**Background**

Homes and small offices often have nowhere near the door to hang coats, and their walls cannot always be drilled. We want a freestanding coat rack for the hall. It will be sold by mail order and put together by the buyer. It should look at home beside traditional dark furniture.

**Goals**

- Offer at least six hanging places, with hats kept apart from coats.
- Keep a coat 1.5 m long off the floor.
- Carry 50 N on every hook, wherever on the hook it hangs, and 150 N in all.
- Come back upright from a tilt of 5° with any load allowed above, however unevenly it is hung.
- Leave no marks or snags in cloth.
- Go together in the hands of one person, with no tool beyond what is in the carton.
- Cost no more than about 25 euros ex works, packed.

**Constraints**

- Volume: 10,000 a year.
- Height: no more than 2.1 m, to stand under low ceilings.
- Floor space: a circle 700 mm across.
- Mass: no more than 7 kg, so that one person can move it.
- Packing: no piece longer than 1 m.
- Surroundings: heated rooms at 30 to 70% relative humidity, with wet coats in winter. Floors are hard and not always flat, so the rack must bear its full load even when it rocks.
- It fixes to neither wall nor floor.

The choice of processes and suppliers is open.

# The design

## What can tip it

Nothing moves in use, so the hard question is balance. I expect about 6 kg, or 60 N, centred 0.8 m up. The worst allowed load is not the full one but two neighbouring hooks at 50 N each, with nothing opposite.

With hook tips 108 mm from the axis and up to 1.83 m high, that load moves the common centre of mass 48 mm sideways (100 × 77 / 160) and raises it to 1.44 m. To come back from 5°, the tipping line must lie at least 48 + 1,440 × tan 5° = 174 mm from the axis.

For strength I take all four hooks full, 200 N, since nobody counts coats. With the rack's own weight that is 260 N. On an uneven floor two opposite feet carry it, 130 N each.

## Base, hooks and split

| Choice | Option | At the brief's limits | Result |
|---|---|---|---|
| Base | Steel disc | A post down to the floor, with hooks, weighs about 5 kg. That leaves 2 kg: a disc of 165 mm radius, 3 mm thick | Just passes 5°, but uses all the mass and adds a painted steel part |
| | Three legs | 174 mm needs toes at 348 mm, or 696 mm across | Fills the whole circle |
| | **Four legs** | 174 mm needs only 492 mm across | Chosen, at 603 mm |
| Hooks | Eight single | Eight castings, 16 screws | More cost |
| | **Four double** | Four castings, eight screws | Chosen |
| Post split | Halfway | Two pieces of about 750 mm | Seam in the plain square shaft |
| | **Under a turned bead** | 885 mm, and 638 mm with its spigot | Chosen; the seam is hidden |

Toes 301.5 mm from the axis put the tipping line at 301.5 / √2 = 213 mm. The hooks line up with the legs. Their plates sit 1,750 mm above the floor, so a coat loop hangs at about 1,726 mm. Higher hooks would only make it easier to tip.

## Wood that looks dark at this price

Solid walnut would strain the 25 euros. Beech is hard, turns cleanly and holds screws well, so the post and legs are beech, stained walnut and lacquered.

| Piece | Count | Material | Process |
|---|---|---|---|
| Lower post | 1 | Beech | Sawn, routed, drilled |
| Upper post | 1 | Beech | Sawn, turned, drilled |
| Leg | 4 | Beech | Routed from board, bored edgewise |
| Hook | 4 | Zinc alloy, satin nickel | Hot-chamber die casting |
| Hook screw 3.5 × 16 | 8 | Steel | Bought |
| Connector bolt M6 × 40 | 8 | Steel | Bought |
| Insert M6 × 13 | 8 | Zinc alloy | Bought |
| Hanger bolt M10 × 100 | 1 | Steel | Bought |
| Insert M10 × 40 | 1 | Steel | Bought |
| Hex key 4 mm, loose in the carton (not in the model yet) | 1 | Steel | Bought |

## Holding a leg that wants to peel off

The floor pushes the toe up and tries to open the bottom of the joint. Each leg sits in a groove 6 mm deep, whose closed end bears on the leg's top and takes the weight. Two bolts pull the leg in.

The lower bolt is 78 mm below the top of the joint. On two feet it is pulled with 130 × 275 / 78 = 460 N. An insert should hold about 2 kN in beech, an estimate to be tested. Tightening to 2 N m already pulls it with about 2 / (0.2 × 0.006) = 1.7 kN, so the instructions must limit how hard the buyer turns the key.

The inserts settle the post's size. Their bores end 12 mm from the axis of the 65 mm post and leave 10.6 mm of wood between neighbours. In a 50 mm post the same bores would just meet.

The leg is weakest at the lower bolt hole, where 15.4 mm of its 22 mm thickness remains, 26.5 mm deep. The stress is 130 × 262 / 1,800 = 19 MPa. Beech takes about 100 MPa along the grain and perhaps half that at the 14° slope used here.

## Joining the post by hand

A cross-bolted joint would show its hardware at chest height. Instead the upper post screws on. An M10 hanger bolt in its foot enters an insert in the lower post, with 22 mm of thread engaged.

A 31.3 mm spigot in a 32 mm socket guides it. Lacquer takes about 0.16 mm of that play, and the spigot still turns freely. The spigot also steadies the top if the thread slackens.

The load should pass through wood, not bend the bolt. The seat is a ring of 43 mm outside and 36 mm inside diameter. Two neighbouring hooks bring 7.7 N m, which needs 7.7 / 0.0091 = 0.85 kN to keep the ring shut; the hanging weight supplies 0.11 kN of it. Drawing the top on with about 8 N m should give 1 kN, to be tested. That is too little at a 5° tilt, where the same hooks bring 100 × (77 + 571 × sin 5°) = 12.7 N m and need 1.4 kN. The preload must grow before release.

The squares must also line up when the joint is tight. The factory sets both threads against master parts and fixes them with epoxy, so any top fits any base.

## Turning the upper post in one piece

Beads, baluster, head block and ball come from one 57 mm square blank, with no extra joints. No full round exceeds 56 mm across, so the blank needs no building up. The head stays square to give the hooks flat seats.

Its size also keeps the hook screws apart. Their pilots are 13 mm deep and leave 4.6 mm of wood between neighbouring faces. Pilots for 20 mm screws would run into each other.

## A hook that is kind to cloth

At 40,000 a year a die pays for itself, and the flowing shape costs nothing extra per piece. Forged or investment-cast steel would cost more.

The lower prong has a hollow for a coat loop and a raised tip. The upper prong widens to 16.5 mm for hats. Both have oval sections, which leave the die sideways. A slide hollows the back, where the root would otherwise be 19.5 mm thick and prone to pores.

Zinc creeps, so a load left for months should stress it by no more than about 30 MPa, an estimate to be tested. A lower prong that thins to 9.5 × 5.5 mm would see 50 × 41 / 28 = 73 MPa there and droop. Both prongs therefore thicken steadily towards a root of 12 × 10 mm. The highest plain bending stress comes from 50 N on the very tip of the lower prong: 50 × 63 / 118 = 27 MPa at that root. The notch and the bend at the root may see more, which is to be worked out and tested; above 30 MPa the root must be thickened. The alloy yields at about 220 MPa. Each screw is pulled with 50 × 80 / 19 / 2 = 105 N.

## Order of assembly

At the factory:

1. Machine, stain and lacquer the wood.
2. Drive the inserts into the lower post and the hanger bolt into the upper post, setting the M10 threads against the masters.
3. Screw on the hooks.

At home:

1. Bolt the legs on loosely.
2. Stand the base on the floor, let the feet settle and tighten the bolts with the 4 mm hex key.
3. Spin on the top, then hold a leg still with one foot and draw the top round until the squares line up.

## Check against the brief

| Target | Verdict |
|---|---|
| Six hanging places, hats apart | Met: eight, hats above coats |
| 1.5 m coat off the floor | Met: about 225 mm clear, though the hem may touch a leg |
| 50 N a hook, 150 N in all, also on an uneven floor | Met by calculation for legs (19 of about 50 MPa) and for short loads on the prongs (27 of 220 MPa); the hook's root, creep and insert hold to be tested; seat preload too low at a 5° tilt |
| Back from 5° | Met: (213 − 48) / 1,440 gives about 6.5° at worst |
| No marks in cloth | To be tested; prongs are oval and blunt |
| One person, supplied tool | Met for tools once the 4 mm hex key is in the model and the carton; drawing the top to square by hand is to be tested |
| 25 euros | Not costed, so parts and work must be priced before release; served by stained beech, one leg pattern, one hook die and bought fasteners |
| Height 2.1 m | Met: 1,873 mm |
| Circle of 700 mm | Met: 603 mm |
| 7 kg | Met: 5.4 kg of wood and about 0.7 kg of metal, about 6.1 kg |
| Pieces under 1 m | Met: 885 mm |
| Humidity and wet coats | To be tested |

These weak spots also stay open:

- **Alignment:** no key stops the top at square. That rests on the set threads and on the buyer. If buyers turn past square in the trial by hand, a stop must be added.
- **Creep:** the 30 MPa for lasting loads is an estimate. If the alloy bears less, a full 50 N left on the tip of a prong for months would still let it droop, and the prongs would have to be thicker.
- **Shrinkage:** the leg bolts need retightening after the first heating season, which the instructions must ask for.
- **Side pull:** about 7 N at hook height (60 × 213 / 1,750) lifts two feet of the empty rack. A child's tug could bring it down. Four legs at the brief's full width and mass would still give only about 10 N (70 × 350 / √2 / 1,750). The client must say whether more mass or a wall fixing may be allowed. The instructions must warn that a light pull can bring the rack down, and that children must not tug at it or at the coats.

design.py (build123d, millimetres) builds the pieces and their assembly, and ends with product, the parts list, where each made piece names the folder of its shop programs. Its other words: bodies: what moves as one, the first standing still; joins: how the copies of a body hold; order: each copy with the way it comes from, and how far; carries: the load of its use; yearly: how many are made in a year; spec: the ratings, loads, sizes and flows of such a product.

FILE: design.py
"""Coat stand: a square and turned beech post on four swept legs, with four die-cast double hooks."""
from math import radians, tan

from build123d import *

HEIGHT, SPREAD = 1873, 603
SIDES = (0, 90, 180, 270)  # a leg and a hook on each face
POSE = 45
EASE = 2  # radius on the long edges of posts and legs

# Lower post, z = 0 at its bottom end
POST, POST_LENGTH, POST_Z = 65, 885, 375  # square, length, gap to the floor
POST_SEAT_D, POST_SHOULDER_R = 46, 45  # flat under the bead, radius of the rounded shoulder
POST_RIM, POST_DROP = 47, 19  # the shoulder runs out beyond the corners: how far out, how far down
HOUSING, HOUSING_PLAY = 6, 0.3  # each leg sits in a stopped groove and bears on its end: depth, play across
BOLT_Z = (30, 74)
SOCKET_D, SOCKET_DEPTH, SOCKET_MOUTH = 32, 26, 36  # takes the upper post's spigot; its countersink clears the spigot's root
SOCKET_CONE = 4  # the drill's point leads into the insert's bore: depth down to the insert's rim

# Upper post, z = 0 at its seat
UPPER_Z = POST_Z + POST_LENGTH
UPPER_LENGTH = HEIGHT - UPPER_Z
SPIGOT_PLAY = 0.7  # a running fit with both faces lacquered, as the top is spun on by hand
SPIGOT_D, SPIGOT_LENGTH, SPIGOT_LEAD = SOCKET_D - SPIGOT_PLAY, 25, 1.5  # steadies the top if the hanger bolt slackens
HEAD, HEAD_Z = 57, (410.5, 560)  # square block, from and to
HEAD_RIM, HEAD_DROP, HEAD_SHOULDER_R = 42, (18, 13), (50, 52)  # its shoulders, below and above
BEAD_D, BEAD_R = 55, 6
BEAD_Z = (BEAD_R, 405)
BALUSTER = [(21, BEAD_Z[0]), (30, 160), (17.5, 298), (18, 378), (20.5, BEAD_Z[1])]  # corners (radius, z)
BALUSTER_R = (770, 550, 280)  # belly, waist, flare
BALL_D, NECK_D = 55, 16  # the shoulder starts at this diameter, inside the ball; the cove leaves a neck of 30
COVE = 2.2  # root of each groove, a little over the turning tool's radius

# Leg, x = 0 on the post's axis, z = 0 on the floor
LEG_T, LEG_TOP, HEEL = 22, 483, 172
LEG_X = POST / 2 - HOUSING  # mounting edge
LEG_FRONT = [(LEG_X, LEG_TOP), (74, LEG_TOP), (51, 423), (76, 263), (SPREAD / 2, 24), (SPREAD / 2, 0)]
LEG_FRONT_R = (24, 90, 400, 30)  # lobe, notch, sweep, toe
LEG_BACK = [(HEEL, 0), (134, 98), (38, 273), (LEG_X, POST_Z)]
LEG_BACK_R = (570, 500)
LEG_GRAIN = 14  # the grain runs nearly along the neck, this far off upright
BOLT_SEAT = (53, 54)  # spot faces under the bolt heads
BOLT_HOLE, BOLT_BORE = 6.6, 15.5  # clear an M6 connector bolt and its head

# Hook, x = 0 on the back of its plate, z = 0 at the screws
HOOK_Z = 490  # above the seat of the upper post
PLATE = [(0, 36, 39), (2, 35.5, 38.5), (4, 28.5, 32), (7, 18, 23), (11, 10, 17), (15, 7.5, 13)]  # flare: x, width, height
PLATE_WAIST, PLATE_CORNER = 0.03, 0.06  # hollow of the sides and radius of the corners, as parts of the width
PLATE_DRAFT = 2.5  # on its top and bottom, from the parting
POCKET = [(0, 14, 30), (3, 12, 24), (7, 9, 16), (12, 3.5, 8)]  # hollow back: x, width, height
POCKET_R = 1  # round its floor
SPINE = [  # middle line (x, z) of both prongs
    (80, -15), (72, -22), (54, -26), (36, -22), (21, -12), (14.5, 0), (21, 13), (34, 23), (51, 35), (65, 50), (74, 65), (78, 81),
]
PRONGS = [  # oval sections from the lower tip to the upper: place along the spine, width, thickness
    (0, 3, 1.4), (0.004, 6.5, 2.8), (0.014, 10.5, 4.2), (0.035, 13, 5), (0.07, 13, 5), (0.12, 12, 5.7), (0.18, 11, 7.3),
    (0.24, 11, 8.5), (0.3, 11.5, 9.2), (0.35, 12, 9.7), (0.39, 12, 10), (0.42, 12, 10), (0.45, 12, 10), (0.49, 12, 10),
    (0.54, 11.5, 9.5), (0.6, 11, 8.8), (0.68, 11, 7.5), (0.76, 11.5, 5.9), (0.84, 14, 5), (0.91, 16, 5), (0.96, 16.5, 5),
    (0.984, 13, 4.2), (0.996, 7.5, 2.8), (1, 3, 1.4),
]
RATING = 50  # newtons a hook
SCREW_Y, SCREW_X = (-11, 11), 3.5  # one screw each side of the prongs; level of their heads
SCREW_HOLE = 4  # cored from the back, then drilled and countersunk

# Bought fasteners and their holes; threads are drawn plain
SCREW_D, SCREW_LENGTH, SCREW_PILOT, SCREW_DEPTH = 3.5, 16, 2.5, 13  # they end clear of those of the next face
BOLT_D, BOLT_LENGTH, BOLT_HEAD_D, BOLT_HEAD_H, BOLT_KEY = 6, 40, 15, 2.5, 4  # furniture connector bolt, tightened to 2 N m
LEG_INSERT_D, LEG_INSERT_LENGTH, LEG_INSERT_HOLE, LEG_INSERT_DEPTH = 10, 13, 9, 14.5  # bored for hardwood: only the thread's crests cut
POST_INSERT_D, POST_INSERT_LENGTH, POST_INSERT_HOLE, POST_INSERT_DEPTH = 18.5, 40, 16, 45
LEG_INSERT_KEY, POST_INSERT_KEY = (6, 3.5), (10, 7)  # hex sockets that drive them in: across flats, deep
INSERT_SINK = 0.5  # inserts lie under flush
STUD_D, STUD_LENGTH, STUD_OUT, STUD_PILOT, STUD_DEPTH = 10, 100, 35, 8, 70  # M10 x 1.5 hanger bolt; a nylon patch on its thread keeps it from working loose
STUD_KEY = (5, 6)  # hex socket in its end: across flats, deep

UP = (Align.CENTER, Align.CENTER, Align.MIN)
DOWN = (Align.CENTER, Align.CENTER, Align.MAX)


def on_faces(square, spots):
    """Places (across, z) on all four faces of a square post, each with its z axis pointing out."""
    return [Rot(Z=side) * Pos(square / 2, y, z) * Rot(Y=90) for side in SIDES for y, z in spots]


BOLT_SPOTS = on_faces(2 * LEG_X, [(0, z) for z in BOLT_Z])
SCREW_SPOTS = on_faces(HEAD, [(y, HOOK_Z) for y in SCREW_Y])
HOOK_HOLES = [Pos(SCREW_X, y, 0) * Rot(Y=90) for y in SCREW_Y]
STUD_SPOT = Pos(Z=-SPIGOT_LENGTH) * Rot(X=180)


def post_shoulder():
    """The arc (radius, z) that rounds the top of the lower post."""
    with BuildLine() as shoulder:
        RadiusArc((POST_SEAT_D / 2, POST_LENGTH), (POST_RIM, POST_LENGTH - POST_DROP), POST_SHOULDER_R)
    return shoulder.edge()


def make_lower_post():
    with BuildPart() as post:
        with BuildSketch():
            RectangleRounded(POST, POST, EASE)
        extrude(amount=POST_LENGTH)
        with BuildSketch(*on_faces(POST, [(0, 0)])):
            RectangleRounded(2 * (LEG_TOP - POST_Z), LEG_T + HOUSING_PLAY, EASE)
        extrude(amount=-HOUSING, mode=Mode.SUBTRACT)
        with BuildSketch(Plane.XZ):
            with BuildLine():
                add(arc := post_shoulder())
                Polyline(arc @ 1, (POST_RIM, POST_LENGTH), arc @ 0)
            make_face()
        revolve(mode=Mode.SUBTRACT)
        with Locations((0, 0, POST_LENGTH)):
            CounterSinkHole(SOCKET_D / 2, SOCKET_MOUTH / 2, SOCKET_DEPTH, counter_sink_angle=90)
        with Locations((0, 0, POST_LENGTH - SOCKET_DEPTH)):
            CounterSinkHole(POST_INSERT_HOLE / 2, SOCKET_D / 2, SOCKET_CONE + POST_INSERT_DEPTH, counter_sink_angle=118)
        with Locations(*BOLT_SPOTS):
            Cylinder(LEG_INSERT_HOLE / 2, LEG_INSERT_DEPTH, align=DOWN, mode=Mode.SUBTRACT)
    return post.part


def upper_profile():
    """Half section (radius, z) of the turning: spigot, bead, baluster, bead, head block with its shoulders, ball."""
    low, high = HEAD_Z
    root = BEAD_D / 2 - BEAD_R
    spigot, foot, neck = (SPIGOT_D / 2, 0), (BALUSTER[-1][0], low), (NECK_D / 2, high)
    tip = (SPIGOT_D / 2, -SPIGOT_LENGTH)
    rim = (HEAD_RIM, low + HEAD_DROP[0]), (HEAD_RIM, high - HEAD_DROP[1])
    with BuildSketch() as profile:
        with BuildLine():
            Polyline(neck, (0, high), (0, -SPIGOT_LENGTH), tip, spigot, (root, 0), BALUSTER[0])
            FilletPolyline(*BALUSTER, radius=BALUSTER_R)
            Line(BALUSTER[-1], foot)
            RadiusArc(foot, rim[0], -HEAD_SHOULDER_R[0])
            Line(*rim)
            RadiusArc(rim[1], neck, -HEAD_SHOULDER_R[1])
        make_face()
        with Locations(*[(root, z) for z in BEAD_Z]):
            Circle(BEAD_R)
        with Locations((0, UPPER_LENGTH - BALL_D / 2)):
            Circle(BALL_D / 2)
        split(bisect_by=Plane.YZ)
        grooves = [spigot, (root, BEAD_Z[0] + BEAD_R), (root, BEAD_Z[1] - BEAD_R), foot, neck]
        fillet([profile.vertices().sort_by_distance(spot)[0] for spot in grooves], COVE)
        chamfer(profile.vertices().sort_by_distance(tip)[0], SPIGOT_LEAD)
    return profile.face()


def make_upper_post():
    with BuildPart() as post:
        with BuildSketch(Plane.XZ):
            add(upper_profile())
        revolve()
        with BuildSketch():
            RectangleRounded(HEAD, HEAD, EASE)
        extrude(amount=UPPER_LENGTH, both=True, mode=Mode.INTERSECT)
        with Locations(STUD_SPOT):
            Cylinder(STUD_PILOT / 2, STUD_DEPTH, align=DOWN, mode=Mode.SUBTRACT)
        with Locations(*SCREW_SPOTS):
            Cylinder(SCREW_PILOT / 2, SCREW_DEPTH, align=DOWN, mode=Mode.SUBTRACT)
    return post.part


def leg_edges():
    """The leg's outline (x, z), clockwise: front, sole, back, mounting edge."""
    with BuildLine():
        front = FilletPolyline(*LEG_FRONT, radius=LEG_FRONT_R)
        sole = Line(LEG_FRONT[-1], LEG_BACK[0])
        back = FilletPolyline(*LEG_BACK, radius=LEG_BACK_R)
        joint = Line(LEG_BACK[-1], LEG_FRONT[0])
    return front, sole, back, joint


def make_leg():
    front, sole, back, joint = leg_edges()
    with BuildPart() as leg:
        with BuildSketch(Plane.XZ):
            with BuildLine():
                add([front, sole, back, joint])
            make_face()
        extrude(amount=LEG_T / 2, both=True)
        rims = leg.faces().filter_by(Axis.Y).edges()
        fillet([e for e in rims if min(curve.distance_to((e.center().X, e.center().Z)) for curve in (front, back)) < 0.01], EASE)
        for z, seat in zip(BOLT_Z, BOLT_SEAT):
            with Locations(Pos(seat, 0, POST_Z + z) * Rot(Y=90)):
                Cylinder(BOLT_HOLE / 2, BOLT_LENGTH, align=DOWN, mode=Mode.SUBTRACT)
                Cylinder(BOLT_BORE / 2, BOLT_LENGTH, align=UP, mode=Mode.SUBTRACT)
    return leg.part


def plate_outline(x, width, height):
    y, z = width / 2, (height - width * tan(radians(PLATE_DRAFT))) / 2
    with BuildSketch(Plane.YZ.offset(x)) as outline:
        with BuildLine():
            for s in (1, -1):
                Polyline((-s * y, s * z), (0, s * height / 2), (s * y, s * z))
                SagittaArc((s * y, s * z), (s * y, -s * z), -PLATE_WAIST * width)
        make_face()
        fillet([v for v in outline.vertices() if abs(v.X) > 1], PLATE_CORNER * width)
    return outline.sketch


def hook_body():
    """The hook's outside: a flared plate, and one bow that forms both prongs."""
    outlines = [plate_outline(*row) for row in PLATE]
    spine = Edge.make_spline([Vector(x, 0, z) for x, z in SPINE])
    with BuildPart() as body:
        loft(outlines[:2])  # rim
        loft(outlines[1:])  # flare
        for place, width, thickness in PRONGS:
            with BuildSketch(Plane(spine @ place, x_dir=(0, 1, 0), z_dir=spine % place)):
                Ellipse(width / 2, thickness / 2)
        loft()
    return body.part


def hook_pocket():
    with BuildPart() as pocket:
        for x, width, height in POCKET:
            with BuildSketch(Plane.YZ.offset(x)):
                SlotOverall(height, width, rotation=90)
        loft(ruled=True)
        fillet(pocket.faces().sort_by(Axis.X)[-1].edges(), POCKET_R)
    return pocket.part


def make_hook():
    with BuildPart() as hook:
        add(hook_body())
        add(hook_pocket(), mode=Mode.SUBTRACT)
        with Locations(*HOOK_HOLES):
            CounterSinkHole(SCREW_HOLE / 2, SCREW_D, PLATE[-1][0], counter_sink_angle=90)
    return hook.part


def make_hook_screw():
    with BuildPart() as screw:
        with BuildSketch(Plane.XZ):
            r = SCREW_D / 2
            Polygon((0, 0), (0, -SCREW_LENGTH), (0.15, -SCREW_LENGTH), (r, 1.2 * SCREW_D - SCREW_LENGTH), (r, -r), (SCREW_D, 0), align=None)
        revolve()
        for turn in (0, 90):  # cross recess
            Box(SCREW_D, 0.8, r * 0.8, rotation=(0, 0, turn), align=DOWN, mode=Mode.SUBTRACT)
    return screw.part


def make_leg_bolt():
    with BuildPart() as bolt:
        Cylinder(BOLT_HEAD_D / 2, BOLT_HEAD_H, align=UP)
        fillet(bolt.edges().sort_by(Axis.Z)[-1], 0.8 * BOLT_HEAD_H)
        Cylinder(BOLT_D / 2, BOLT_LENGTH, align=DOWN)
        with BuildSketch(Plane.XY.offset(BOLT_HEAD_H)):
            RegularPolygon(BOLT_KEY / 2, 6, major_radius=False)
        extrude(amount=-BOLT_HEAD_H, mode=Mode.SUBTRACT)
    return bolt.part


def insert_nut(outside, bore, length, key, key_depth):
    with BuildPart() as nut:
        Cylinder(outside / 2, length, align=DOWN)
        Hole(bore / 2)
        with BuildSketch():
            RegularPolygon(key / 2 + 0.05, 6, major_radius=False)
        extrude(amount=-key_depth, mode=Mode.SUBTRACT)
    return nut.part


def make_leg_insert():
    return insert_nut(LEG_INSERT_D, BOLT_D, LEG_INSERT_LENGTH, *LEG_INSERT_KEY)


def make_post_insert():
    return insert_nut(POST_INSERT_D, STUD_D, POST_INSERT_LENGTH, *POST_INSERT_KEY)


def make_hanger_bolt():
    key, key_depth = STUD_KEY
    with BuildPart() as stud:
        with Locations((0, 0, STUD_OUT)):
            Cylinder(STUD_D / 2, STUD_LENGTH, align=DOWN)
        chamfer(stud.edges().filter_by(GeomType.CIRCLE), 1)
        with BuildSketch(Plane.XY.offset(STUD_OUT)):
            RegularPolygon(key / 2, 6, major_radius=False)
        extrude(amount=-key_depth, mode=Mode.SUBTRACT)
    return stud.part


if __name__ == "__main__":
    lower, upper = Pos(Z=POST_Z) * Rot(Z=POSE), Pos(Z=UPPER_Z) * Rot(Z=POSE)
    seats = [lower * spot * Pos(Z=seat - LEG_X) for spot, seat in zip(BOLT_SPOTS, BOLT_SEAT * len(SIDES))]
    leg, hook, screw = make_leg(), make_hook(), make_hook_screw()
    insert, bolt = make_leg_insert(), make_leg_bolt()
    assembly = Compound(children=[
        lower * make_lower_post(),  # Lower post-1
        upper * make_upper_post(),  # Upper post-1
        upper * Pos(Z=-SOCKET_DEPTH - SOCKET_CONE - INSERT_SINK) * make_post_insert(),  # Post insert-1
        upper * STUD_SPOT * make_hanger_bolt(),  # Hanger bolt-1
        *[Rot(Z=POSE + side) * leg for side in SIDES],  # Leg
        *[lower * spot * Pos(Z=-INSERT_SINK) * insert for spot in BOLT_SPOTS],  # Leg insert
        *[seat * bolt for seat in seats],  # Leg bolt
        *[upper * Rot(Z=side) * Pos(HEAD / 2, 0, HOOK_Z) * hook for side in SIDES],  # Hook
        *[upper * spot * Pos(Z=SCREW_X) * screw for spot in SCREW_SPOTS],  # Hook screw
    ])


def thread(male, d, pitch, start, end):
    return {"male": male, "d": d, "pitch": pitch, "from": [0, 0, start], "to": [0, 0, end]}


def on_each_face(name, each, travel):
    """Steps that put a piece's copies on from outside, face by face."""
    ways = [list(Vector(1, 0, 0).rotate(Axis.Z, POSE + side)) for side in SIDES]
    return [{"put": [f"{name}-{i * each + k + 1}" for k in range(each)], "from": way, "travel": travel} for i, way in enumerate(ways)]


WALNUT = "#58331f walnut"
product = {
    "name": "Coat stand",
    "yearly": 10000,
    "pieces": {
        "Lower post": {"folder": "lower_post", "material": "beech", "finish": WALNUT},
        "Upper post": {"folder": "upper_post", "material": "beech", "finish": WALNUT},
        "Leg": {"folder": "leg", "material": "beech", "finish": WALNUT},
        "Hook": {"folder": "hook", "material": "zinc", "finish": "nickel"},  # Zamak 3, satin nickel over copper
        "Hook screw": {"bought": f"WOOD {SCREW_D}x{SCREW_LENGTH}", "material": "steel", "finish": "nickel"},
        "Leg bolt": {"bought": f"furniture connector bolt M{BOLT_D} x {BOLT_LENGTH}, head {BOLT_HEAD_D}, with locking patch", "material": "steel", "finish": "bronze", "grams": 10,
                     "threads": [thread(True, BOLT_D, 1, 0, -BOLT_LENGTH)]},  # bronze plated
        "Leg insert": {"bought": f"screw-in insert nut for wood M{BOLT_D} x {LEG_INSERT_LENGTH}", "material": "zinc", "finish": "zinc", "grams": 4,
                       "threads": [thread(False, BOLT_D, 1, -LEG_INSERT_KEY[1], -LEG_INSERT_LENGTH), thread(True, LEG_INSERT_D, -2.5, 0, -LEG_INSERT_LENGTH)]},
        "Post insert": {"bought": f"screw-in insert nut for wood M{STUD_D} x {POST_INSERT_LENGTH}", "material": "steel", "finish": "zinc steel", "grams": 42,
                        "threads": [thread(False, STUD_D, 1.5, -POST_INSERT_KEY[1], -POST_INSERT_LENGTH), thread(True, POST_INSERT_D, -3, 0, -POST_INSERT_LENGTH)]},
        "Hanger bolt": {"bought": f"hanger bolt M{STUD_D} x {STUD_LENGTH}, hex socket, with locking patch", "material": "steel", "finish": "zinc steel", "grams": 48,
                        "threads": [thread(True, STUD_D, 1.5, 0, STUD_OUT), thread(True, STUD_D, -4.5, 0, STUD_OUT - STUD_LENGTH)]},
    },
    "bodies": {"stand": ["Lower post-1"]},
    "joins": [["Hanger bolt-1", "Upper post-1", "glue"], ["Post insert-1", "Lower post-1", "glue"]],  # epoxy keeps their threads timed
    "order": [
        {"put": ["Lower post-1"]},
        {"put": ["Post insert-1"], "from": [0, 0, 1], "travel": 80},  # timed: driven in until a master top, tightened with 8 N m, stands square with the post
        *on_each_face("Leg insert", 2, 30),
        *on_each_face("Leg", 1, 30),
        *on_each_face("Leg bolt", 2, 55),
        {"group": "top", "steps": [
            {"put": ["Upper post-1"]},
            {"put": ["Hanger bolt-1"], "from": [0, 0, -1], "travel": 80},  # timed on a master base in the same way, so that any top is tight and square on any base
            *on_each_face("Hook", 1, 20),
            *on_each_face("Hook screw", 2, 30),
        ]},
        {"put": ["@top"], "from": [0, 0, 1], "travel": 70},
    ],
    "carries": [{"on": [f"Hook-{i + 1}" for i in range(len(SIDES))], "newtons": RATING * len(SIDES)}],  # every hook at its rating at once
    "spec": {"size": [None, None, HEIGHT], "loads": [
        {"on": "Hook-1", "newtons": RATING, "way": [0, 0, -1], "at": list(Vector(HEAD / 2 + x, 0, UPPER_Z + HOOK_Z + z).rotate(Axis.Z, POSE))}
        for x, z in (SPINE[2], SPINE[-2])]},  # a coat in the lower prong, a bag on the upper
}
